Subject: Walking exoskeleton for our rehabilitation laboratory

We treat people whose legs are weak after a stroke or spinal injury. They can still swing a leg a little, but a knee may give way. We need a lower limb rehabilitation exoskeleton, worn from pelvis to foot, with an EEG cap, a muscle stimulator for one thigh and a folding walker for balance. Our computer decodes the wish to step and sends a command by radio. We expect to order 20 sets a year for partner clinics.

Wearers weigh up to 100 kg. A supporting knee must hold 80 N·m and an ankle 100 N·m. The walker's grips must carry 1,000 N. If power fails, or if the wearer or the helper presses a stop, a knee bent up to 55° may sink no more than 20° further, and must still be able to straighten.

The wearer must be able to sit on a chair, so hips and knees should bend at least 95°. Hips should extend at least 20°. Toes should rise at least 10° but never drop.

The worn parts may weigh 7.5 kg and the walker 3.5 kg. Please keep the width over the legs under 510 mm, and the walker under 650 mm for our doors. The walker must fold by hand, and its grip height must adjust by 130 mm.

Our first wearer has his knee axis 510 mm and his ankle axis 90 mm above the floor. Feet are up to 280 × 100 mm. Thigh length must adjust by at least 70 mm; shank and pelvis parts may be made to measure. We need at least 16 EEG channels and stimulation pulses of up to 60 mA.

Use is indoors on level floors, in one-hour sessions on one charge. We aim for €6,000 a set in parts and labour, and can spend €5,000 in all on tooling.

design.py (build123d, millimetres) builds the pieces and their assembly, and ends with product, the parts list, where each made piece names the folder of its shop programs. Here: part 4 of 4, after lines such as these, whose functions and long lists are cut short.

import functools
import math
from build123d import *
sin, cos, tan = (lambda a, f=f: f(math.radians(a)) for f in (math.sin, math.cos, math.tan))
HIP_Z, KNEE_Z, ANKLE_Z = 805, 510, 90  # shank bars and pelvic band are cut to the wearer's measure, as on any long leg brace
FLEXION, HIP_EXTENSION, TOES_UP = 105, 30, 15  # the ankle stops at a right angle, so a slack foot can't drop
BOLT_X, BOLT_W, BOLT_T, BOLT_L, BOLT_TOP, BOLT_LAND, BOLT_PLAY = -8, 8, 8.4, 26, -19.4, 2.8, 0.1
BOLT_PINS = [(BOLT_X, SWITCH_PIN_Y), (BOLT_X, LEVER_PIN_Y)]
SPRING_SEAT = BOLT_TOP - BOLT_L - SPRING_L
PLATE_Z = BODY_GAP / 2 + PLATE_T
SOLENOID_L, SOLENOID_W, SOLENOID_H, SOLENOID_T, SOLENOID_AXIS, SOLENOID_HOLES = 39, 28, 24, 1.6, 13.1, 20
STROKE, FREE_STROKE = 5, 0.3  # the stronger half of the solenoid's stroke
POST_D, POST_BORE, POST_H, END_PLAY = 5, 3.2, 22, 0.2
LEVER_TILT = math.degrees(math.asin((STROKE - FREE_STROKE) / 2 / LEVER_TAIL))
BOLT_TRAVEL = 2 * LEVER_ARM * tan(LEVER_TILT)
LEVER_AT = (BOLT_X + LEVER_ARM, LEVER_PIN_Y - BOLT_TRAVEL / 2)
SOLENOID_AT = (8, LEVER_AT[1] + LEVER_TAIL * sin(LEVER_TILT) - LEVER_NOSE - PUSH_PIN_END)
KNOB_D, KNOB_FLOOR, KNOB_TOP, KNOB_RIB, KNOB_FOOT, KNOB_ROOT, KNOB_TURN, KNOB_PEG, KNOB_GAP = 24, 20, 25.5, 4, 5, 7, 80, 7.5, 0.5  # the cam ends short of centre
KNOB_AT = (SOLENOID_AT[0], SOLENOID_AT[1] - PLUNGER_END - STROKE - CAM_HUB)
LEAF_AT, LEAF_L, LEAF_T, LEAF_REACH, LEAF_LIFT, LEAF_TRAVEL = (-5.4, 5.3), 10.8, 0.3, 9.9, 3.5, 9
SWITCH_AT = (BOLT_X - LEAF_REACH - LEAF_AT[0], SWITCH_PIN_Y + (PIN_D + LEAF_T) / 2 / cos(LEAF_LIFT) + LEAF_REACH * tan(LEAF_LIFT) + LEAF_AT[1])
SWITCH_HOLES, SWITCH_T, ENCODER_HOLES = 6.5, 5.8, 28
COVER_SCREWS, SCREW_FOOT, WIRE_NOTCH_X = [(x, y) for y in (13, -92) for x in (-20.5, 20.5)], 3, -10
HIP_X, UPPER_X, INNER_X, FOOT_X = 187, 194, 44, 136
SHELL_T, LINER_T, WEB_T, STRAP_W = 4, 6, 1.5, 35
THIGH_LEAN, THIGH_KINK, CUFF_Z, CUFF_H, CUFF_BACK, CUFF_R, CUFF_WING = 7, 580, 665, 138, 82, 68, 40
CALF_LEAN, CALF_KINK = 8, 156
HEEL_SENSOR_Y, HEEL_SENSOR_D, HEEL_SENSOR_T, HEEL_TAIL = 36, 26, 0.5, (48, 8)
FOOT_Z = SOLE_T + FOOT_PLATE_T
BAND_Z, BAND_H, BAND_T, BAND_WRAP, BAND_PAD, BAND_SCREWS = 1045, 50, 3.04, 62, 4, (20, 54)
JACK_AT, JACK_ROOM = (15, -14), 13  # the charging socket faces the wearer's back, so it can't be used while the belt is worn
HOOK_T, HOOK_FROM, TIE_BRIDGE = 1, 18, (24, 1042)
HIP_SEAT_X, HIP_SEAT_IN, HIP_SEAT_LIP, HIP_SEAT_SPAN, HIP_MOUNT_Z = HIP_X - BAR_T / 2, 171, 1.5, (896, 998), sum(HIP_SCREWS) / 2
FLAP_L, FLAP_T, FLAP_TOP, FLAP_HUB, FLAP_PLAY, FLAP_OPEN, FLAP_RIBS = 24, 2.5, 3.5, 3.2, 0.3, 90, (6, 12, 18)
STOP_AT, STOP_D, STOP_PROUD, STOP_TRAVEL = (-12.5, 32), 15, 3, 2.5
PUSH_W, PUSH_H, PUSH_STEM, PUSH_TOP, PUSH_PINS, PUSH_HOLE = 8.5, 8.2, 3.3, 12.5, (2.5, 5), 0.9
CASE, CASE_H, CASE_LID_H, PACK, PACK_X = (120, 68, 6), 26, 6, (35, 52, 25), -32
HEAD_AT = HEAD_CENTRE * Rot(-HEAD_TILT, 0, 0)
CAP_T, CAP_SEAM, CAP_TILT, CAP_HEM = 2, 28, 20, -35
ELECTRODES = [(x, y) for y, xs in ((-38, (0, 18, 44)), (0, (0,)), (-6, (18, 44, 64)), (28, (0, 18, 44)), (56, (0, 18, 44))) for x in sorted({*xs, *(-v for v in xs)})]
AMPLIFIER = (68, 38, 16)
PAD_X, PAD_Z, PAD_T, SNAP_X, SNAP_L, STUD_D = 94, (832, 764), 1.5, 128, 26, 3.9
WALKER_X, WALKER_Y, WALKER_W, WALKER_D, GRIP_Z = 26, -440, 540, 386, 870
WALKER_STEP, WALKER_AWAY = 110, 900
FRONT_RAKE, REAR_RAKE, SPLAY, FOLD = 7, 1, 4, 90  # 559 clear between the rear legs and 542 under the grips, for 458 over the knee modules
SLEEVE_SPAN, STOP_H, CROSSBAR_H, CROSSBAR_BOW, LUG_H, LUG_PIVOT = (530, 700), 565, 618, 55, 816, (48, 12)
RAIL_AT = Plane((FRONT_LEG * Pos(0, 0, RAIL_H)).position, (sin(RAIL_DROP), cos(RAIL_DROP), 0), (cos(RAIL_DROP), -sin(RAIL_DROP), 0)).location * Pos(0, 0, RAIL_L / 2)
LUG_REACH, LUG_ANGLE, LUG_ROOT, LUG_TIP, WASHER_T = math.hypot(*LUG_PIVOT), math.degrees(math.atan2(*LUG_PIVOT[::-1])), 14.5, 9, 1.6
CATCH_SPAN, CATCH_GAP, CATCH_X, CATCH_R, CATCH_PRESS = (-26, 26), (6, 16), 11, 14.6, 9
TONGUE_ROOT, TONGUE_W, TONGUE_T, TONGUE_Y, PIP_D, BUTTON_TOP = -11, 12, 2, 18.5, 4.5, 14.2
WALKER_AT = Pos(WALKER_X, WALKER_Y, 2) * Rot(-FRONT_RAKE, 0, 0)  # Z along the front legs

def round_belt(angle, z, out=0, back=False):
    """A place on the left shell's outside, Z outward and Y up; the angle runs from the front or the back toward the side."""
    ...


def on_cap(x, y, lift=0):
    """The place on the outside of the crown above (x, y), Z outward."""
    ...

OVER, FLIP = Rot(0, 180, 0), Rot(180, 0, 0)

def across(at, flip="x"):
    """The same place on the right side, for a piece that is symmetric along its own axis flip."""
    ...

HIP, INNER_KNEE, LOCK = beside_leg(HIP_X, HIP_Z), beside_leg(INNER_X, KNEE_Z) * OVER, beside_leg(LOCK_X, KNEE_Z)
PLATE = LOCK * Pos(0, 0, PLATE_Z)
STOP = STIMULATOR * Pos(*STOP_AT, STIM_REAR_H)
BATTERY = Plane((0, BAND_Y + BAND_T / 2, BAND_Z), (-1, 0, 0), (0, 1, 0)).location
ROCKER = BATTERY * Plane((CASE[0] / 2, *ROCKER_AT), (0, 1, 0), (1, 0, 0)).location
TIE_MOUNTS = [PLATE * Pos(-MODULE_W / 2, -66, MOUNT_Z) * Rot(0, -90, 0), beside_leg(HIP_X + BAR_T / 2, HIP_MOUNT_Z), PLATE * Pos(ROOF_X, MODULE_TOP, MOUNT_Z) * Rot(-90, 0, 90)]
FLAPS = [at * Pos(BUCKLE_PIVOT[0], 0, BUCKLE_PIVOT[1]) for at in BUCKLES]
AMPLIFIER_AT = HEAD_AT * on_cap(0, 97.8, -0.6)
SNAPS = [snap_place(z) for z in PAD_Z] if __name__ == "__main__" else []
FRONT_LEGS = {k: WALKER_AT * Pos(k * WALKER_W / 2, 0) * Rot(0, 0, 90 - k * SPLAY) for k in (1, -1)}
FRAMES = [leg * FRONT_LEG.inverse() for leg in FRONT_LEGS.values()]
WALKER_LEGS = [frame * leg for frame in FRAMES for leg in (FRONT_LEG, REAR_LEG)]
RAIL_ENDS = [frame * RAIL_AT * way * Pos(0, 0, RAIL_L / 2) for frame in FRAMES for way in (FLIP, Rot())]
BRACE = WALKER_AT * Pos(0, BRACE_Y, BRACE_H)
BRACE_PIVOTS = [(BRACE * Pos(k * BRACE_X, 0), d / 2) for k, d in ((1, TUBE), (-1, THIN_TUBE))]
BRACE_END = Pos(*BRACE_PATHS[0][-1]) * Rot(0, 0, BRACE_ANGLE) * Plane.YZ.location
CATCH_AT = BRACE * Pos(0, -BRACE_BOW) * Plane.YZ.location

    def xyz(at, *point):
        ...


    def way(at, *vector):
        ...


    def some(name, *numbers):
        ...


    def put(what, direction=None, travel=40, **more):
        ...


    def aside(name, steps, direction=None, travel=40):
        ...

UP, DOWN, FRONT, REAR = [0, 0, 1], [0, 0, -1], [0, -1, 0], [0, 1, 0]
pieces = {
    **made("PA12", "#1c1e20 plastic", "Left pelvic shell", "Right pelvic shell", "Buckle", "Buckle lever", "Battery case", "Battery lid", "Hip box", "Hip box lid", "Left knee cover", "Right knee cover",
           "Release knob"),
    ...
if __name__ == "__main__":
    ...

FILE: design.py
    # How many of each stand on one side of the wearer, where it is more than one
    A_SIDE = {"Band insert": 2, "Band screw": 2, "Hip box screw": 2, "Hip lid screw": 2, "Ankle fork": 2, "Pivot bolt": 2, "Ankle pivot": 2, "Pivot screw": 4, "Bush": 10, "Hip bolt": 2, "Hip screw": 2, "Bar screw": 8,
              "Length bolt": 2, "Length washer": 2, "Length screw": 2, "Shell rivet": 12, "Loop tab": 4, "Strap loop": 4, "Tab rivet": 8, "Knee pad": 2, "Disc screw": 2, "Disc dowel": 2, "Plate dowel": 2, "Plate screw": 3,
              "Bolt pin": 2, "Lever post": 2, "Post washer": 2, "Post screw": 2,
              "Solenoid screw": 2, "Switch screw": 2, "Sensor screw": 2, "Cover screw": 4, "Tie mount": 3, "Boot loop": 3, "Boot rivet": 2, "Foot screw": 4}
    SIDES = {"left": 1, "right": -1}

    def one(side, name, k=1):
        """The k-th copy of a piece on that side."""
        for handed in (f"{side.title()} {name.lower()}", name.replace("Mannequin", f"Mannequin {side}")):
            if handed != name and handed in pieces:
                return f"{handed}-1"
        return f"{name}-{k + A_SIDE.get(name, 1) * (side == 'right')}"

    def every(side, *names):
        return [one(side, name, k + 1) for name in names for k in range(A_SIDE.get(name, 1))]

    bodies, joins, joints, stops, loops, drives, springs, slings, followers = {"pelvis": []}, [], [], [], [], [], [], [], []
    belt_steps, leg_steps, dressing = [], [], []
    for side, s in SIDES.items():
        c, all_of = functools.partial(one, side), functools.partial(every, side)
        OUT, IN = [s, 0, 0], [-s, 0, 0]
        lock = lambda *p: [s * xyz(LOCK, *p)[0], *xyz(LOCK, *p)[1:]]
        thigh, shank, foot, bolt, lever, knob, plunger, leaf, hip, knee, ankle, release = (f"{side} {n}" for n in "thigh shank foot bolt lever knob plunger leaf hip knee ankle release".split())
        bushes, bar_screws, rivets, wraps = all_of("Bush"), all_of("Bar screw"), all_of("Shell rivet"), all_of("Upper boot strap", "Middle boot strap", "Lower boot strap")
        boot, straps = all_of("Boot outer half", "Boot inner half"), all_of("Upper thigh strap", "Lower thigh strap")
        bodies |= {
            thigh: all_of("Hip fork", "Hip pad", "Knuckle dowel", "Knuckle screw", "Upper thigh bar", "Lower thigh bar", "Length bolt", "Length washer", "Length screw", "Inner thigh bar", "Knee fork",
                          "Thigh shell", "Thigh liner", "Knee pad", "Loop tab", "Strap loop", "Tab rivet", "Lock disc", "Disc screw", "Disc dowel", "Knee pin", "Magnet", "Mannequin thigh")
            + straps + bar_screws[:2] + rivets[:6] + all_of("Pivot bolt") + all_of("Pivot screw")[:2],
            shank: all_of("Lock body", "Lock plate", "Plate dowel", "Plate screw", "Lock spring", "Lever post", "Post washer", "Post screw", "Knob spring", "Solenoid", "Solenoid screw", "Lock switch",
                          "Switch screw", "Angle sensor", "Sensor screw", "Knee cover", "Cover screw", "Outer shank bar", "Inner shank bar", "Calf shell", "Ankle fork",
                          "Boot loop", "Boot rivet", "Mannequin shank")
            + wraps + bushes[2:4] + bushes[8:] + bar_screws[2:] + rivets[6:] + all_of("Ankle pivot") + all_of("Pivot screw")[2:] + [c("Tie mount"), c("Tie mount", 3)] + boot,
            foot: all_of("Stirrup", "Foot plate", "Foot screw", "Heel", "Sole", "Tread", "Boot sole", "Insole", "Foot strap", "Heel sensor", "Mannequin foot") + bushes[4:8],
            bolt: all_of("Lock bolt", "Bolt pin"), lever: all_of("Lever"), knob: all_of("Release knob"), plunger: all_of("Plunger"), leaf: all_of("Switch leaf")}
        seats = [c("Hip bar")] * 2 + [c("Inner shank bar")] * 2 + [c("Stirrup")] * 4 + all_of("Lock body", "Lock plate")
        joins += [[bush, seat, "press"] for bush, seat in zip(bushes, seats)]
        joins += [[copy, c(other), how] for name, other, how in (
            ("Knee pin", "Lock disc", "press"), ("Magnet", "Knee pin", "glue"), ("Plate dowel", "Lock body", "press"), ("Bolt pin", "Lock bolt", "press"),
            ("Disc dowel", "Lock disc", "press"), ("Knuckle dowel", "Hip fork", "press"), ("Band insert", "Pelvic shell", "press"), ("Hip pad", "Hip fork", "glue"), ("Knee pad", "Thigh liner", "glue"),
            ("Heel", "Foot plate", "glue"), ("Sole", "Foot plate", "glue"), ("Tread", "Stirrup", "glue"),
            ("Heel sensor", "Foot plate", "glue"), ("Insole", "Boot sole", "glue"), ("Boot outer half", "Boot sole", "sew"), ("Boot inner half", "Boot sole", "sew"),
            ("Foot strap", "Boot sole", "sew"), ("Foot strap", "Boot outer half", "sew")) for copy in all_of(name)]
        joins += [[*boot, "sew"]]  # at heel and toe only, for the boot opens along instep and shin
        joins += [[c("Boot sole"), c("Foot plate"), "glue"]]  # by hook and loop over the whole sole, so the boot comes out for washing
        joins += [[c("Thigh liner"), c("Thigh shell"), "weld"]]  # PP foam, tacked on with hot air over the rivets' heads
        joins += [[mount, c(under), "glue"] for mount, under in zip(all_of("Tie mount"), ("Knee cover", "Hip bar", "Knee cover"))]
        joins += [[wraps[2], boot[0], "sew"]] + [[copy, other, "stake"] for copy, wrap in zip(all_of("Boot rivet"), wraps) for other in (wrap, c("Calf shell"))]
        joins += [[copy, other, "stake"] for copy, tab in zip(all_of("Tab rivet"), 2 * all_of("Loop tab")) for other in (tab, c("Thigh shell"))]
        # Webbing is turned round the wire and riveted, sewn, or closed on itself by hook and loop
        joins += [[loop, web, "tie"] for k, loop in enumerate(all_of("Strap loop")) for web in (c("Loop tab", k + 1), straps[k // 2])]
        joins += [[loop, wrap, "tie"] for loop, wrap in zip(all_of("Boot loop"), wraps)]
        riveted = (("Lower thigh bar", "Thigh shell"), ("Inner thigh bar", "Thigh shell"), ("Outer shank bar", "Calf shell"), ("Inner shank bar", "Calf shell"))
        joins += [[copy, c(other), "stake"] for k, copy in enumerate(rivets) for other in riveted[k // 3]]
        slings += [[cloth, shank, foot] for cloth in boot]
        followers += [{"joint": lever, "between": [c("Lever"), c("Plunger")], "toward": -1}, {"joint": bolt, "between": [c("Bolt pin", 2), c("Lever")], "toward": -1},
                      {"joint": leaf, "between": [c("Switch leaf"), c("Bolt pin")], "toward": 1}]
        springs += [{"copy": c("Lock spring"), "from": [shank, lock(BOLT_X, SPRING_SEAT)], "to": [bolt, lock(BOLT_X, BOLT_TOP - BOLT_L)]}]
        # The thigh's length is set by moving its two bolts to other holes, which is not listed as a joint; a dowel keeps the knuckle at parallel
        swings = {"type": "hinge", "holds_by": "hand"}
        joints += [
            {"name": hip, "on": "pelvis", "moves": thigh, "at": [s * HIP_X, 0, HIP_Z], "axis": [-1, 0, 0], "range": [-HIP_EXTENSION, FLEXION], "after": {"walker": WALKER_AWAY}, **swings},
            {"name": knee, "on": thigh, "moves": shank, "at": lock(0, 0), "axis": [1, 0, 0], "range": [0, FLEXION], "after": {release: STROKE}, **swings},
            {"name": ankle, "on": shank, "moves": foot, "at": [s * FOOT_X, 0, ANKLE_Z], "axis": [-1, 0, 0], "range": [0, TOES_UP], **swings},
            {"name": release, "type": "slide", "on": shank, "moves": plunger, "at": lock(*SOLENOID_AT, PLATE_Z + SOLENOID_AXIS), "axis": UP, "range": [0, STROKE]},
            {"name": lever, "type": "hinge", "on": shank, "moves": lever, "at": lock(*LEVER_AT, PLATE_Z + POST_H / 2), "axis": [1, 0, 0], "range": [0, 2 * LEVER_TILT]},
            {"name": bolt, "type": "slide", "on": shank, "moves": bolt, "at": lock(*BOLT_PINS[1]), "axis": DOWN, "range": [0, BOLT_TRAVEL]},
            {"name": leaf, "type": "hinge", "on": shank, "moves": leaf, "at": lock(SWITCH_AT[0] + LEAF_AT[0], SWITCH_AT[1] - LEAF_AT[1], PLATE_Z + SWITCH_T / 2),
             "axis": [-1, 0, 0], "range": [0, LEAF_TRAVEL]},
            {"name": knob, "type": "hinge", "on": shank, "moves": knob, "at": lock(*KNOB_AT, PLATE_Z + POST_H / 2), "axis": [1, 0, 0], "range": [0, KNOB_TURN],
             "after": {release: STROKE}, "holds_by": all_of("Knob spring", "Release knob")}]
        stops += [{"joint": joint, "at": at, "between": [c(a), c(b)]} for joint, ends, a, b in (
            (hip, (-HIP_EXTENSION,), "Hip stop screw", "Hip fork"), (hip, (FLEXION,), "Hip bar", "Hip fork"),
            (knee, (0, FLEXION), "Lock body", "Lock disc"), (ankle, (0, TOES_UP), "Stirrup", "Ankle fork"),
            (release, (0,), "Plunger", "Release knob"), (release, (STROKE,), "Plunger", "Solenoid"), (knob, (0, KNOB_TURN), "Release knob", "Lock plate")) for at in ends]
        # 6 N at this stroke and 30 N at its end; 5 N with a hot coil on a low pack, against 2.3 N of spring and weight. It draws the bolt only while the knee doesn't lean on it
        drives += [{"joint": release, "by": all_of("Solenoid", "Plunger"), "rated": 5, "peak": 30, "speed": 150}]

        inserts, thumb_screws = ([put(copy, [s * sin(a), cos(a), 0], 20) for copy, a in zip(all_of(name), BAND_SCREWS)] for name in ("Band insert", "Band screw"))
        belt_steps += [*aside(f"{side} shell", [put(c("Pelvic shell")), *inserts], FRONT, 200), *thumb_screws,
                       *(put(all_of(name), OUT) for name in ("Hip box", "Hip box screw", "Lock board", "Hip box lid", "Hip lid screw"))]
        leg_steps += [*aside(f"{side} leg", [
            put(c("Lock body")), put(bushes[8], OUT), put(all_of("Plate dowel"), OUT),
            *aside(f"{side} disc", [put(c("Lock disc")), put(all_of("Disc dowel"), IN), put(c("Knee pin"), OUT), put(c("Magnet"), OUT)], OUT),
            *aside(bolt, [put(c("Lock bolt")), put(all_of("Bolt pin"), OUT)], OUT), put(c("Lock spring"), OUT),
            *aside(release, [put(c("Lock plate")), put(bushes[9], IN), put(all_of("Solenoid", "Plunger"), OUT), put(all_of("Solenoid screw"), IN)], OUT),
            put(all_of("Plate screw"), OUT), put(all_of("Lock switch", "Switch leaf"), OUT),
            *(put(all_of(name), OUT) for name in ("Switch screw", "Angle sensor", "Sensor screw", "Lever post")),
            *(put(c(name), OUT, aside={c("Plunger"): [0, 0, STROKE]}) for name in ("Knob spring", "Release knob")),
            *(put(all_of(name), OUT) for name in ("Lever", "Post washer", "Post screw")),
            put(c("Outer shank bar"), IN), put(bar_screws[6:], IN), put(c("Lower thigh bar"), IN), put(all_of("Disc screw"), IN),
            put(c("Ankle fork"), OUT), put(bar_screws[2:4], IN), put(c("Calf shell"), REAR, 120),
            *aside(f"{side} inner bars", [
                put(c("Inner shank bar")), put(bushes[2], OUT), put(bushes[3], IN), put(c("Knee fork"), UP), put(c("Pivot bolt", 2), IN), put(c("Pivot screw", 2), OUT),
                put(c("Inner thigh bar"), IN), put(bar_screws[:2], IN), put(c("Ankle fork", 2), IN), put(bar_screws[4:6], OUT)], IN),
            put(rivets[6:9], OUT), put(rivets[9:], [-s * cos(CALF_LEAN), 0, -sin(CALF_LEAN)]),
            *aside(f"{side} cuff", [put(c("Thigh shell")), put(all_of("Loop tab"), FRONT), put(all_of("Strap loop"), FRONT), put(all_of("Tab rivet")[::2], OUT),
                                    put(all_of("Tab rivet")[1::2], [-s * cos(THIGH_LEAN), 0, -sin(THIGH_LEAN)])], FRONT, 150),
            put(rivets[:3], OUT), put(rivets[3:6], [-s * cos(THIGH_LEAN), 0, -sin(THIGH_LEAN)]),
            put(all_of("Length bolt"), IN), put(c("Upper thigh bar"), OUT), put(all_of("Length washer"), OUT), put(all_of("Length screw"), OUT),
            *aside(f"{side} liner", [put(c("Thigh liner")), put(c("Knee pad"), IN), put(c("Knee pad", 2), OUT)], FRONT, 150),
            *aside(foot, [put(c("Stirrup")), put([bushes[4], bushes[7]], OUT, 20), put(bushes[5:7], IN, 20), put(c("Foot plate"), UP, 120), put(all_of("Foot screw"), DOWN),
                          put(all_of("Heel", "Sole", "Tread"), DOWN), put(c("Heel sensor"), UP, 120)], DOWN),
            put(c("Ankle pivot"), IN, 20), put(c("Pivot screw", 3), OUT), put(c("Ankle pivot", 2), OUT, 20), put(c("Pivot screw", 4), IN),
            *aside(hip, [put(c("Hip bar")), put(bushes[0], OUT), put(bushes[1], IN), put(c("Hip stop screw"), OUT), put(c("Hip stop nut"), IN), put(c("Hip fork"), DOWN),
                         put(c("Pivot bolt"), IN), put(c("Pivot screw"), OUT), put(c("Hip pad"), IN)], REAR), put(c("Knuckle dowel"), FRONT), put(c("Knuckle screw"), FRONT)], OUT),
            put(all_of("Hip bolt"), IN), put(all_of("Hip screw"), OUT), put(c("Tie mount", 2), OUT),
            put(c("Knee cover"), OUT, 60), put(all_of("Cover screw"), OUT, 60), put(c("Tie mount"), FRONT), put(c("Tie mount", 3), UP, 20),
            {"group": f"{side} boot", "steps": [put(c("Boot sole")), put(c("Insole"), UP), put(boot[0], OUT, 80), put(boot[1], IN, 80), put(c("Foot strap"), [0, -1, 1])]},
            put(f"@{side} boot", path=[[0, 0, 7], [0, -320, 0]]), *(put(band, in_place="wound") for band in wraps), put(all_of("Boot rivet"), REAR), put(all_of("Boot loop"), FRONT)]
        dressing += [put(strap, in_place="threaded") for strap in straps]

    electrodes = some("Electrode", *range(1, len(ELECTRODES) + 1))
    panels = ["Cap crown-1" if abs(x) < CAP_SEAM else "Cap left side-1" if x > 0 else "Cap right side-1" for x, _ in ELECTRODES]
    bodies["left thigh"] += ["Upper pad-1", "Lower pad-1", *some("Pad snap", 1, 2)]
    joins += [["Belt liner-1", f"{side} pelvic shell-1", "glue"] for side in ("Left", "Right")]  # hook and loop
    joins += [[f"Hook tape-{k}", "Left pelvic shell-1", "glue"] for k in (1, 2)] + [[f"Buckle pin-{k}", f"Buckle-{k}", "stake"] for k in (1, 2)]
    buckle_steps = []
    for k, (name, at) in enumerate(zip(("upper buckle", "lower buckle"), FLAPS), 1):
        bodies[name] = [f"Buckle lever-{k}"]
        joints += [{"name": name, "type": "hinge", "on": "pelvis", "moves": name, "at": xyz(at), "axis": DOWN, "range": [0, FLAP_OPEN], "holds_by": [f"Buckle lever-{k}", f"Belt strap-{k}"]}]
        stops += [{"joint": name, "at": angle, "between": [f"Buckle lever-{k}", f"Buckle-{k}"]} for angle in (0, FLAP_OPEN)]
        buckle_steps += [*aside(name, [put(f"Buckle-{k}"), put(f"Buckle lever-{k}", way(at, 0, 0, 1)), put(f"Buckle pin-{k}", UP, 50)], way(at, 0, 0, 1)),
                         put(some("Buckle screw", 2 * k - 1, 2 * k), way(at, 0, 0, -1))]
    joins += [[f"Belt strap-{k}", f"Hook tape-{k}", "glue"] for k in (1, 2)] + [["Amplifier-1", "Cap crown-1", "glue"]]  # hook and loop
    joins += [["Stimulator back-1", "Belt strap-1", "snap"], ["Battery pack-1", "Battery case-1", "glue"], ["Stop switch-1", "Battery case-1", "snap"],
              ["Push switch-1", "Stimulator board-1", "solder"], ["Stop button-1", "Push stem-1", "glue"], ["Cap crown-1", "Mannequin torso-1", "rests"]]
    bodies["stop button"] = ["Push stem-1", "Stop button-1"]
    joints += [{"name": "stop button", "type": "slide", "on": "pelvis", "moves": "stop button", "at": xyz(STOP, 0, 0, PUSH_TOP), "axis": REAR, "range": [0, STOP_TRAVEL],
                "holds_by": ["Push switch-1", "Push stem-1"]}]
    stops += [{"joint": "stop button", "at": at, "between": [copy, "Push switch-1"]} for at, copy in zip((0, STOP_TRAVEL), bodies["stop button"])]
    joins += [[f"{a}-1", f"{b}-1", "sew"] for a, b in (("Cap left side", "Cap crown"), ("Cap right side", "Cap crown"), ("Chin strap", "Cap left side"), ("Chin strap", "Chin cup"),
                                                       ("Closing strap", "Chin cup"), ("Cheek tab", "Cap right side"))]
    joins += [["Cheek loop-1", "Closing strap-1", "tie"]]  # the loop's other side lies in the fold of the cheek tab
    joins += [[electrode, panel, "snap"] for electrode, panel in zip(electrodes, panels)]
    for k, name in enumerate(("Upper pad-1", "Lower pad-1"), 1):
        joins += [[name, "Mannequin left thigh-1", "glue"], [f"Pad snap-{k}", name, "press"]]

    # The walker stands free. With the tongue of its catch pressed, the upper crossbar telescopes and lets the side frames fold in
    # The ranges are those of one frame alone; folded together they lie at 90 and about 81 degrees
    # The spring buttons set the grips from 760 to 910 high; the legs are not listed as joints
    LEG_UP, LEG_DOWN = way(WALKER_AT, 0, 0, 1), way(WALKER_AT, 0, 0, -1)
    bodies |= {"walker": ["Lower crossbar-1", *some("Sleeve", 1, 2), *some("Collar", 5, 6, 7, 8)],
               "outer crossbar": ["Outer crossbar-1", "Catch-1", "Large plug-1"], "inner crossbar": ["Inner crossbar-1", "Catch button-1", "Small plug-1"]}
    # No piece joins walker and brace; this slide is the wearer setting it forward for a step, or right away to sit down
    joints += [{"name": "walker", "type": "slide", "on": "pelvis", "moves": "walker", "at": xyz(WALKER_AT), "axis": way(Rot(0, 0, -math.degrees(math.asin(WALKER_X / WALKER_STEP))), *FRONT),
                "range": [0, WALKER_AWAY], "loose": True}]
    walker_steps = [put("Lower crossbar-1"), put("Sleeve-1", way(WALKER_AT, 1, 1, 0)), put("Sleeve-2", way(WALKER_AT, -1, 1, 0)),
                    put(some("Collar", 5, 7), LEG_DOWN), put(some("Collar", 6, 8), LEG_UP)]
    for n, (side, s) in enumerate(SIDES.items(), 1):
        frame, ends = f"Side frame-{n}", (2 * n - 1, 2 * n)
        bodies[f"{side} frame"] = [f"{name}-{n}" for name in ("Side frame", "Grip", "Side rail", "Stop pin", "Crossbar lug", "Crossbar screw", "Crossbar washer", "Crossbar nut")] \
            + [copy for name in ("Rail plug", "Rail spacer", "Rail screw", "Walker leg", "Leg button", "Tip", "Collar") for copy in some(name, *ends)]
        joints += [{"name": f"{side} fold", "type": "hinge", "on": "walker", "moves": f"{side} frame", "at": xyz(FRONT_LEGS[s], 0, 0, CROSSBAR_H), "axis": way(WALKER_AT, 0, 0, s),
                    "range": [0, FOLD], "after": {"catch": CATCH_PRESS}, "holds_by": ["Catch button-1", "Outer crossbar-1"]}]
        stops += [{"joint": f"{side} fold", "at": at, "between": [f"Stop pin-{n}", f"Sleeve-{n}"]} for at in (0, FOLD)]
        joins += [[f"Sleeve-{n}", "Lower crossbar-1", "weld"], [f"Crossbar lug-{n}", frame, "weld"], [f"Grip-{n}", frame, "press"], [f"Stop pin-{n}", frame, "press"]]  # TIG welds
        walker_steps += [*aside(f"{side} frame", [put(frame), put(f"Crossbar lug-{n}", way(FRONT_LEGS[s], cos(LUG_ANGLE), s * sin(LUG_ANGLE), 0)), put(f"Grip-{n}", along=frame)], LEG_UP, 600),
                         put(f"Stop pin-{n}", way(FRONT_LEGS[s], 1, 0, 0)),
                         *aside(f"{side} rail", [put(f"Side rail-{n}"), *(put(f"Rail plug-{k}", way(RAIL_ENDS[k - 1], 0, 0, 1)) for k in ends)], way(FRAMES[n - 1] * RAIL_AT, -1, 0, 0), 330)]
        for k in ends:
            up, down = way(WALKER_LEGS[k - 1], 0, 0, 1), way(WALKER_LEGS[k - 1], 0, 0, -1)
            joins += [[f"Rail plug-{k}", f"Side rail-{n}", "glue"], [f"Tip-{k}", f"Walker leg-{k}", "press"], [f"Collar-{k}", f"Walker leg-{k}", "snap"], [f"Collar-{k + 4}", f"Sleeve-{n}", "snap"]]
            walker_steps += [*(put(f"{name}-{k}", way(RAIL_ENDS[k - 1], 0, 0, 1), 60) for name in ("Rail spacer", "Rail screw")), put(f"Leg button-{k}", down, 140),
                             *aside(f"walker leg {k}", [put(f"Walker leg-{k}"), put(f"Collar-{k}", up), put(f"Tip-{k}", down, 60)], down, 140)]
    joins += [["Catch-1", "Outer crossbar-1", "glue"], ["Large plug-1", "Outer crossbar-1", "press"], ["Small plug-1", "Inner crossbar-1", "press"]]
    joints += [{"name": "crossbar pivot", "type": "hinge", "on": "left frame", "moves": "outer crossbar", "at": xyz(BRACE_PIVOTS[0][0]), "axis": LEG_UP},
               {"name": "crossbar length", "type": "slide", "on": "outer crossbar", "moves": "inner crossbar", "at": xyz(CATCH_AT), "axis": [1, 0, 0], "range": [0, 80]}]
    loops += [{"between": ["inner crossbar", "right frame"], "at": xyz(BRACE_PIVOTS[1][0]), "axis": LEG_UP}]
    walker_steps += [put(some("Crossbar washer", 1, 2), LEG_UP, 15),
                     *aside("upper crossbar", [put("Outer crossbar-1"), put("Catch-1", [-1, 0, 0], 60),
                                               *aside("inner crossbar", [put("Inner crossbar-1"), put("Catch button-1", [1, 0, 0], 110)], [-1, 0, 0], 120),
                                               put("Large plug-1", way(BRACE * BRACE_END, 0, 0, 1)), put("Small plug-1", way(BRACE * OVER * BRACE_END, 0, 0, 1))], way(WALKER_AT, 0, 1, 0), 60),
                     put(some("Crossbar screw", 1, 2), LEG_DOWN, 50), put(some("Crossbar nut", 1, 2), LEG_UP, 15)]

    order = [
        put("Pelvic band-1"), *belt_steps,
        put("Battery case-1", REAR), put(some("Battery case screw", 1, 2, 3), REAR), put("Charging socket-1", FRONT), put("Socket nut-1", REAR),
        put("Stop switch-1", [-1, 0, 0]), put("Power board-1", REAR), put(some("Board screw", 1, 2), REAR),
        put("Battery pack-1", REAR), put("Battery lid-1", REAR), put(some("Case screw", 5, 6, 7, 8), REAR), *leg_steps,
        put(some("Hook tape", 1, 2), [1, -1, 0]), put(some("Belt strap", 1, 2), FRONT, 100), put(some("Strap rivet", 1, 2), FRONT), *buckle_steps, put("Belt liner-1", UP, 200),
        # A wearer puts each half on with its leg, and the thumb screws then join the halves behind him
        put(["Mannequin torso-1", *(copy for side in SIDES for copy in every(side, "Mannequin thigh", "Mannequin shank", "Mannequin foot"))], UP, 1150), *dressing,
        *aside("stimulator", [put("Stimulator back-1"), *aside("stimulator board", [put("Stimulator board-1"), put(["Push switch-1", "Push stem-1"], FRONT)], FRONT),
                              put("Stimulator front-1", FRONT), put(some("Case screw", 1, 2, 3, 4), REAR), put("Stop button-1", FRONT)], UP, 110),
        put(["Upper pad-1", "Lower pad-1"], FRONT), *(put(f"Pad snap-{k}", way(at, 0, 0, 1)) for k, at in enumerate(SNAPS, 1)),
        *aside("cap", [put("Cap crown-1"), put("Cap left side-1", [1, 0, 0]), put("Cap right side-1", [-1, 0, 0]),
                       put("Chin strap-1", [1, 0, -1]), put("Chin cup-1", [-1, 0, 1], 20), put("Closing strap-1", [-1, 0, -1]), put("Cheek tab-1", [-1, 0, 0]), put("Cheek loop-1", [-1, 0, -1]),
                       *(put(electrode, way(HEAD_AT * on_cap(*p), 0, 0, 1)) for electrode, p in zip(electrodes, ELECTRODES)), put("Amplifier-1", REAR)], UP, 260),
        *aside("walker", walker_steps, FRONT, 450)]

    def stride(side, other):
        """Release the knee, lift the leg, swing it out, set the foot down flat, and let the bolt snap in; the other leg trails on its locked knee, and its ankle gives."""
        legs = lambda hip, knee, trail: {f"{side} hip": hip, f"{side} knee": knee, f"{side} ankle": 0, f"{other} hip": -trail, f"{other} ankle": trail}
        moves = (({f"{side} release": STROKE}, 0.1), (legs(30, 30, 2), 0.45), (legs(45, 60, 3), 0.3), (legs(22, 0, 4), 0.55), (legs(10, 10, 4), 0.5), (legs(0, 0, 4), 0.4),
                 ({f"{side} release": 0}, 0.1))
        return [{"move": move, "seconds": seconds} for move, seconds in moves]

    # Supply rails, drivers and cables where a cover hides them
    # PACK  battery pack 14.8 V (13.6 to 16.8), fused at 3 A on the power board; the stop switch on the battery case, for the helper, cuts everything
    # RUN   0.25 A by the "Stimulator lead" through the latching stop button on the stimulator's face, for the wearer. It feeds the stimulator, whose booster gives
    #       85 V, 60 mA pulses through two blocking capacitors and the "Pad leads", and it returns to hold +15V on. A buzzer warns of a low pack
    # +15V  switched by Q1 of the power board; "Supply" leads to the two lock boards
    #       solenoid, 0.9 to 1.4 A for 0.15 s, then chopped to 0.5 A: Q1 of its lock board, with flyback diode; red and black pair of the "Leg" harness.
    #       Without current the knee locks at the next tooth
    # +3V3  regulator on each lock board, 25 mA: controller, radio, angle sensor, lock switch and heel sensor; white wires of the "Leg" harness
    # EEG   the amplifier has its own cell and radio; "Cap leads" reach the 22 electrodes
    def end(on, by, at, point, out, row, **more):
        return {"on": on, "by": by, "at": xyz(at, *point), "out": way(at, *out), "row": way(at, *row), **more}

    def socket(board, ref):
        return {"board": board, "ref": ref}

    def stuck(on, at, along, by="tape"):
        return {"by": by, "on": on, "at": xyz(at), "along": way(at, *along)}

    def pair_of(plus, minus, a, b, amps, size="AWG24", pins=(1, 2)):
        return [[net, f"{a}.{pin}", f"{b}.{k}", f"{size} silicone {colour}", amps] for k, (net, pin, colour) in enumerate(zip((plus, minus), pins, ("red", "black")), 1)]

    X, Y, AGAINST_Y = (1, 0, 0), (0, 1, 0), (0, -1, 0)
    harnesses = [
        {"name": "Pack leads", "after": "Battery pack-1", "runs": [["board", 40, "pack"]], "wires": pair_of("PACK", "GND", "board", "pack", 2),
         "ends": {"board": socket("Power board-1", "J1"), "pack": end("Battery pack-1", "lead", BATTERY, (PACK_X + PACK[0] / 2, -21, 14), X, AGAINST_Y)}},
        {"name": "Stop leads", "after": "Battery pack-1", "runs": [["board", 22, "switch"]], "wires": pair_of("FUSED", "ON", "board", "switch", 2, pins=(1, 3)),
         "ends": {"board": socket("Power board-1", "J5"), "switch": end("Stop switch-1", "solder", ROCKER, (0, 0, -17.1), (0, 0, -1), X, pitch=7)}},
        {"name": "Charging leads", "after": "Battery pack-1", "runs": [["board", 32, "socket"]], "wires": pair_of("CHARGE", "GND", "board", "socket", 0.5),
         "ends": {"board": socket("Power board-1", "J4"), "socket": end("Charging socket-1", "solder", BATTERY, (*JACK_AT, 13), (0, 0, 1), X, pitch=4)}}]
    for side, s in SIDES.items():
        c = functools.partial(one, side)
        at = lambda x, y, z: [round(s * x, 2), y, z]
        module = lambda *p: at(*xyz(PLATE, *p))
        belt = lambda *p, **more: round_belt(*p, **more) if s > 0 else across(round_belt(*p, **more))
        lead = lambda name, place, out, row, by="lead", **more: {"on": c(name), "by": by, "at": place, "out": at(*out), "row": row, **more}
        tie = lambda copy, place, **more: {"tie": copy, "at": place, "along": DOWN, **more}
        tape = lambda *p: {"by": "tape", "on": c("Lock plate"), "at": module(*p), "along": DOWN}
        harnesses += [{
            "name": f"Supply {side}", "after": c("Tie mount", 2),
            "ends": {"power": socket("Power board-1", "J2" if s > 0 else "J3"), "lock": socket(c("Lock board"), "J1")},
            "holds": {"back": stuck(c("Pelvic shell"), belt(18, 1079, 1.2, back=True), X), "flank": stuck(c("Pelvic shell"), belt(45, 1079, 1.2, back=True), X)},
            "runs": [["power", 115 if s > 0 else 80, at(32 if s > 0 else 58, 138, 1100), "back", 55, "flank", 100, at(174, 66, 1048), "lock"]],
            "wires": pair_of("+15V", "GND", "power", "lock", 1)}, {
            "name": f"Leg {side}", "after": c("Tie mount", 2),
            "ends": {"driver": socket(c("Lock board"), "J2"), "inputs": socket(c("Lock board"), "J3"),
                     "coil": lead("Solenoid", module(SOLENOID_AT[0] - 10.5, SOLENOID_AT[1] - 10, SOLENOID_AXIS), FRONT, UP), "angle": lead("Angle sensor", module(3, -3, 9), X, REAR),
                     "switch": lead("Lock switch", module(SWITCH_AT[0] - 2.54, SWITCH_AT[1] + 5, SWITCH_T / 2), UP, REAR, "solder", pitch=5.08),
                     "heel": lead("Heel sensor", at(FOOT_X + HEEL_TAIL[0] + 2.5, HEEL_SENSOR_Y, FOOT_Z + 4), X, REAR)},
            "holds": {"tab": tie(c("Tie mount", 2), at(195.4, 1, HIP_MOUNT_Z)), "hip": tie(c("Hip bar"), at(191.2, 1, 862)),
                      "thigh": tie(c("Upper thigh bar"), at(198.2, -5, 737)), "knee": tie(c("Lock disc"), at(199.8, -5, 582)),
                      "cover": tie(c("Tie mount"), at(*xyz(TIE_MOUNTS[0], 0, 0, 5.6)), after=c("Tie mount")),
                      "roof": tie(c("Tie mount", 3), at(*xyz(TIE_MOUNTS[2], 0, 0, 5.3)), after=c("Tie mount", 3), along=FRONT),
                      "top": tape(WIRE_NOTCH_X, 19, 1.1), "bottom": tape(WIRE_NOTCH_X, -116, 1.3),
                      "shank": tie(c("Outer shank bar"), at(189.3, 6.5, 362)), "ankle": tie(c("Ankle fork"), at(192, 13.8, 116)),
                      "boot": {"by": "tape", "on": c("Outer shank bar"), "at": at(189.3, 6.5, 237), "along": DOWN}},
            "runs": [["driver", 138, at(190, -56, 1022), at(198, -12, 990), "tab"], ["inputs", 123, at(190, -46, 1020), at(198, -10, 988), "tab"],
                     ["tab", 91, "hip", 142, at(214, 4, 806), at(214, 0, 772), "thigh", 166, at(216, -8, 664), "knee"],
                     ["knee", 108, at(203, 4, 562), at(208, 36, 566), at(212, 36, 545), "roof", 25, module(WIRE_NOTCH_X, 32, 3), "top"],
                     ["knee", 215, at(208, -30, 560), at(211, -68, 545), at(212, -54, 488), "cover"],
                     ["top", 42, module(-5, 9, 15), "angle"], ["top", 35, "switch"],
                     ["cover", 108, module(-34, -116, 8), module(-21, -140, 5), "bottom", 46, module(-11, -88, 10), "coil"],
                     ["cover", 112, at(200, -34, 400), "shank", 126, "boot", 124, at(190, 14, 160), "ankle", 122, at(196, 30, 76), at(198, 37, 28), "heel"]],
            "wires": pair_of("+15V", "COIL", "driver", "coil", 1) + [
                [net, f"inputs.{pin}", to, "AWG30 PTFE white", 0.02] for pin, (net, to) in enumerate((
                    ("+3V3", "angle.1"), ("ANGLE", "angle.2"), ("GND", "angle.3"), ("LOCK", "switch.1"), ("GND", "switch.2"), ("+3V3", "heel.1"), ("HEEL", "heel.2")), 1)]}]

    harnesses += [{
        "name": "Pad leads", "after": "Pad snap-2",
        "ends": {"box": socket("Stimulator board-1", "J2"), **{f"snap{k}": end(f"Pad snap-{k}", "mould", at, (SNAP_L, 0, 3), X, Y) for k, at in enumerate(SNAPS, 1)}},
        "holds": {"split": stuck("Left pelvic shell-1", round_belt(4, 1090, 1.4), X), "bridge": {"tie": "Left pelvic shell-1", "at": xyz(round_belt(*TIE_BRIDGE, 4.8)), "along": DOWN},
                  "drop": {"tie": "Left upper thigh bar-1", "at": [UPPER_X, -11.4, 745], "along": DOWN}},
        "runs": [["box", 88, [34, -139, 1134], [54, -130, 1104], "split", 73, xyz(round_belt(19, 1080, 6)), "bridge",
                  360, xyz(round_belt(31, 1004, 12)), [146, -122, 955], [184, -76, 880], [196, -30, 785], "drop"],
                 ["drop", 160, [196, -24, 728], [196, -52, 750], [178, -56, 804], "snap1"], ["drop", 95, [194, -24, 728], [176, -46, 738], "snap2"]],
        "wires": [[net, f"box.{k}", f"snap{k}.1", "AWG26 silicone white", 0.06] for k, net in enumerate(("PAD_B", "PAD_A"), 1)]}, {
        "name": "Stimulator lead", "after": "Pad snap-2",
        "ends": {"power": socket("Power board-1", "J6"), "box": socket("Stimulator board-1", "J1")},
        "holds": {name: stuck("Belt liner-1", round_belt(angle, 1111, 1.3 - SHELL_T, back), X) for name, angle, back in (("back", 8, True), ("flank", 88, False), ("front", 24, False))},
        "runs": [["power", 120, [0, 136, 1108], "back", 186, xyz(round_belt(50, 1111, -2, True)), "flank", 122, xyz(round_belt(56, 1111, -2)), "front", 112, [60, -126, 1126], [24, -134, 1138], "box"]],
        "wires": [[net, f"power.{k}", f"box.{k}", "AWG28 silicone white", 0.1] for k, net in enumerate(("FEED", "GND", "RUN"), 1)]}]
    # Each electrode's lead joins the trunk along the nearer seam at the next tape behind it
    TAPES, TRUNK, LEADS = (-20, 13, 44, 72), (35, 34, 38, 52), {0: 44, 18: 24, 44: 21, 64: 50}
    trunks = {s: [f"{side}{k}" for k in range(len(TAPES))] for side, s in SIDES.items()}
    harnesses += [{
        "name": "Cap leads", "after": "Amplifier-1",
        "ends": {"amplifier": end("Amplifier-1", "DF11 2x12", AMPLIFIER_AT, (0, -AMPLIFIER[1] / 2, 6), AGAINST_Y, X),
                 **{f"e{k}": end(f"Electrode-{k}", "lead", HEAD_AT * on_cap(x, y) * Rot(0, 0, 50 if x < -CAP_SEAM or 0 <= x < CAP_SEAM else 130), (6.5, 0, 1.5), X, Y)
                    for k, (x, y) in enumerate(ELECTRODES, 1)}},
        "holds": {name: stuck(f"Cap {side} side-1", HEAD_AT * on_cap(s * (CAP_SEAM + 3), y, 1.6), Y) for side, s in SIDES.items() for name, y in zip(trunks[s], TAPES)},
        "runs": [[f"e{k}", LEADS[abs(x)], trunks[-1 if x < 0 else 1][sum(y > t for t in TAPES)]] for k, (x, y) in enumerate(ELECTRODES, 1)]
        + [[step for run in zip(trunk, TRUNK) for step in run] + ["amplifier"] for trunk in trunks.values()],
        "wires": [[f"EEG{k}", f"e{k}.1", f"amplifier.{k}", "AWG30 PTFE black", 0] for k in range(1, len(ELECTRODES) + 1)]}]
    product = {
        "name": "Hybrid lower limb rehabilitation exoskeleton with EEG cap and walker", "yearly": 20,
        "balances": True,  # it walks, but the wearer keeps its balance
        "pieces": pieces, "bodies": bodies, "joins": joins, "joints": joints, "stops": stops, "loops": loops, "drives": drives,
        "springs": springs, "slings": slings, "followers": followers, "harnesses": harnesses, "order": order,
        "limbs": [{"name": "catch", "of": "Catch-1", "box": [[-16, -16, CATCH_GAP[0] + 0.1], [16, 22, CATCH_SPAN[1] + 1]],
                   "at": xyz(CATCH_AT, 0, TONGUE_Y + TONGUE_T / 2, TONGUE_ROOT + 0.5), "axis": way(CATCH_AT, 1, 0, 0), "range": [0, CATCH_PRESS]}],
        "bends": [["Catch button-1", other] for other in ("catch", "Catch-1", "Outer crossbar-1")],
        "show": [{"move": {"walker": WALKER_STEP}, "seconds": 1}, *stride("left", "right"), *stride("right", "left"), {"move": {"left hip": 0, "left ankle": 0}, "seconds": 0.5}],
        # The dowel holes are reamed through both pieces, screwed together
        "tolerances": {"together": [["Lock disc", "Lower thigh bar"], *([f"{side} lock plate", f"{side} lock body"] for side in ("Left", "Right"))]},
        "carries": [{"on": some("Grip", 1, 2), "newtons": 1000}],
        "spec": {"grams": 6200 + 2500, "volts": 14.8,
                 "loads": [{"joint": f"{side} {joint}", "newton_metres": torque} for side in SIDES for joint, torque in (("knee", 80), ("ankle", 100))],
                 "work": [{"drive": f"{side} release", "by": "motor", "out": f"{side} bolt", "travel": 3, "newtons": 1, "rated": 5} for side in SIDES]},
    }
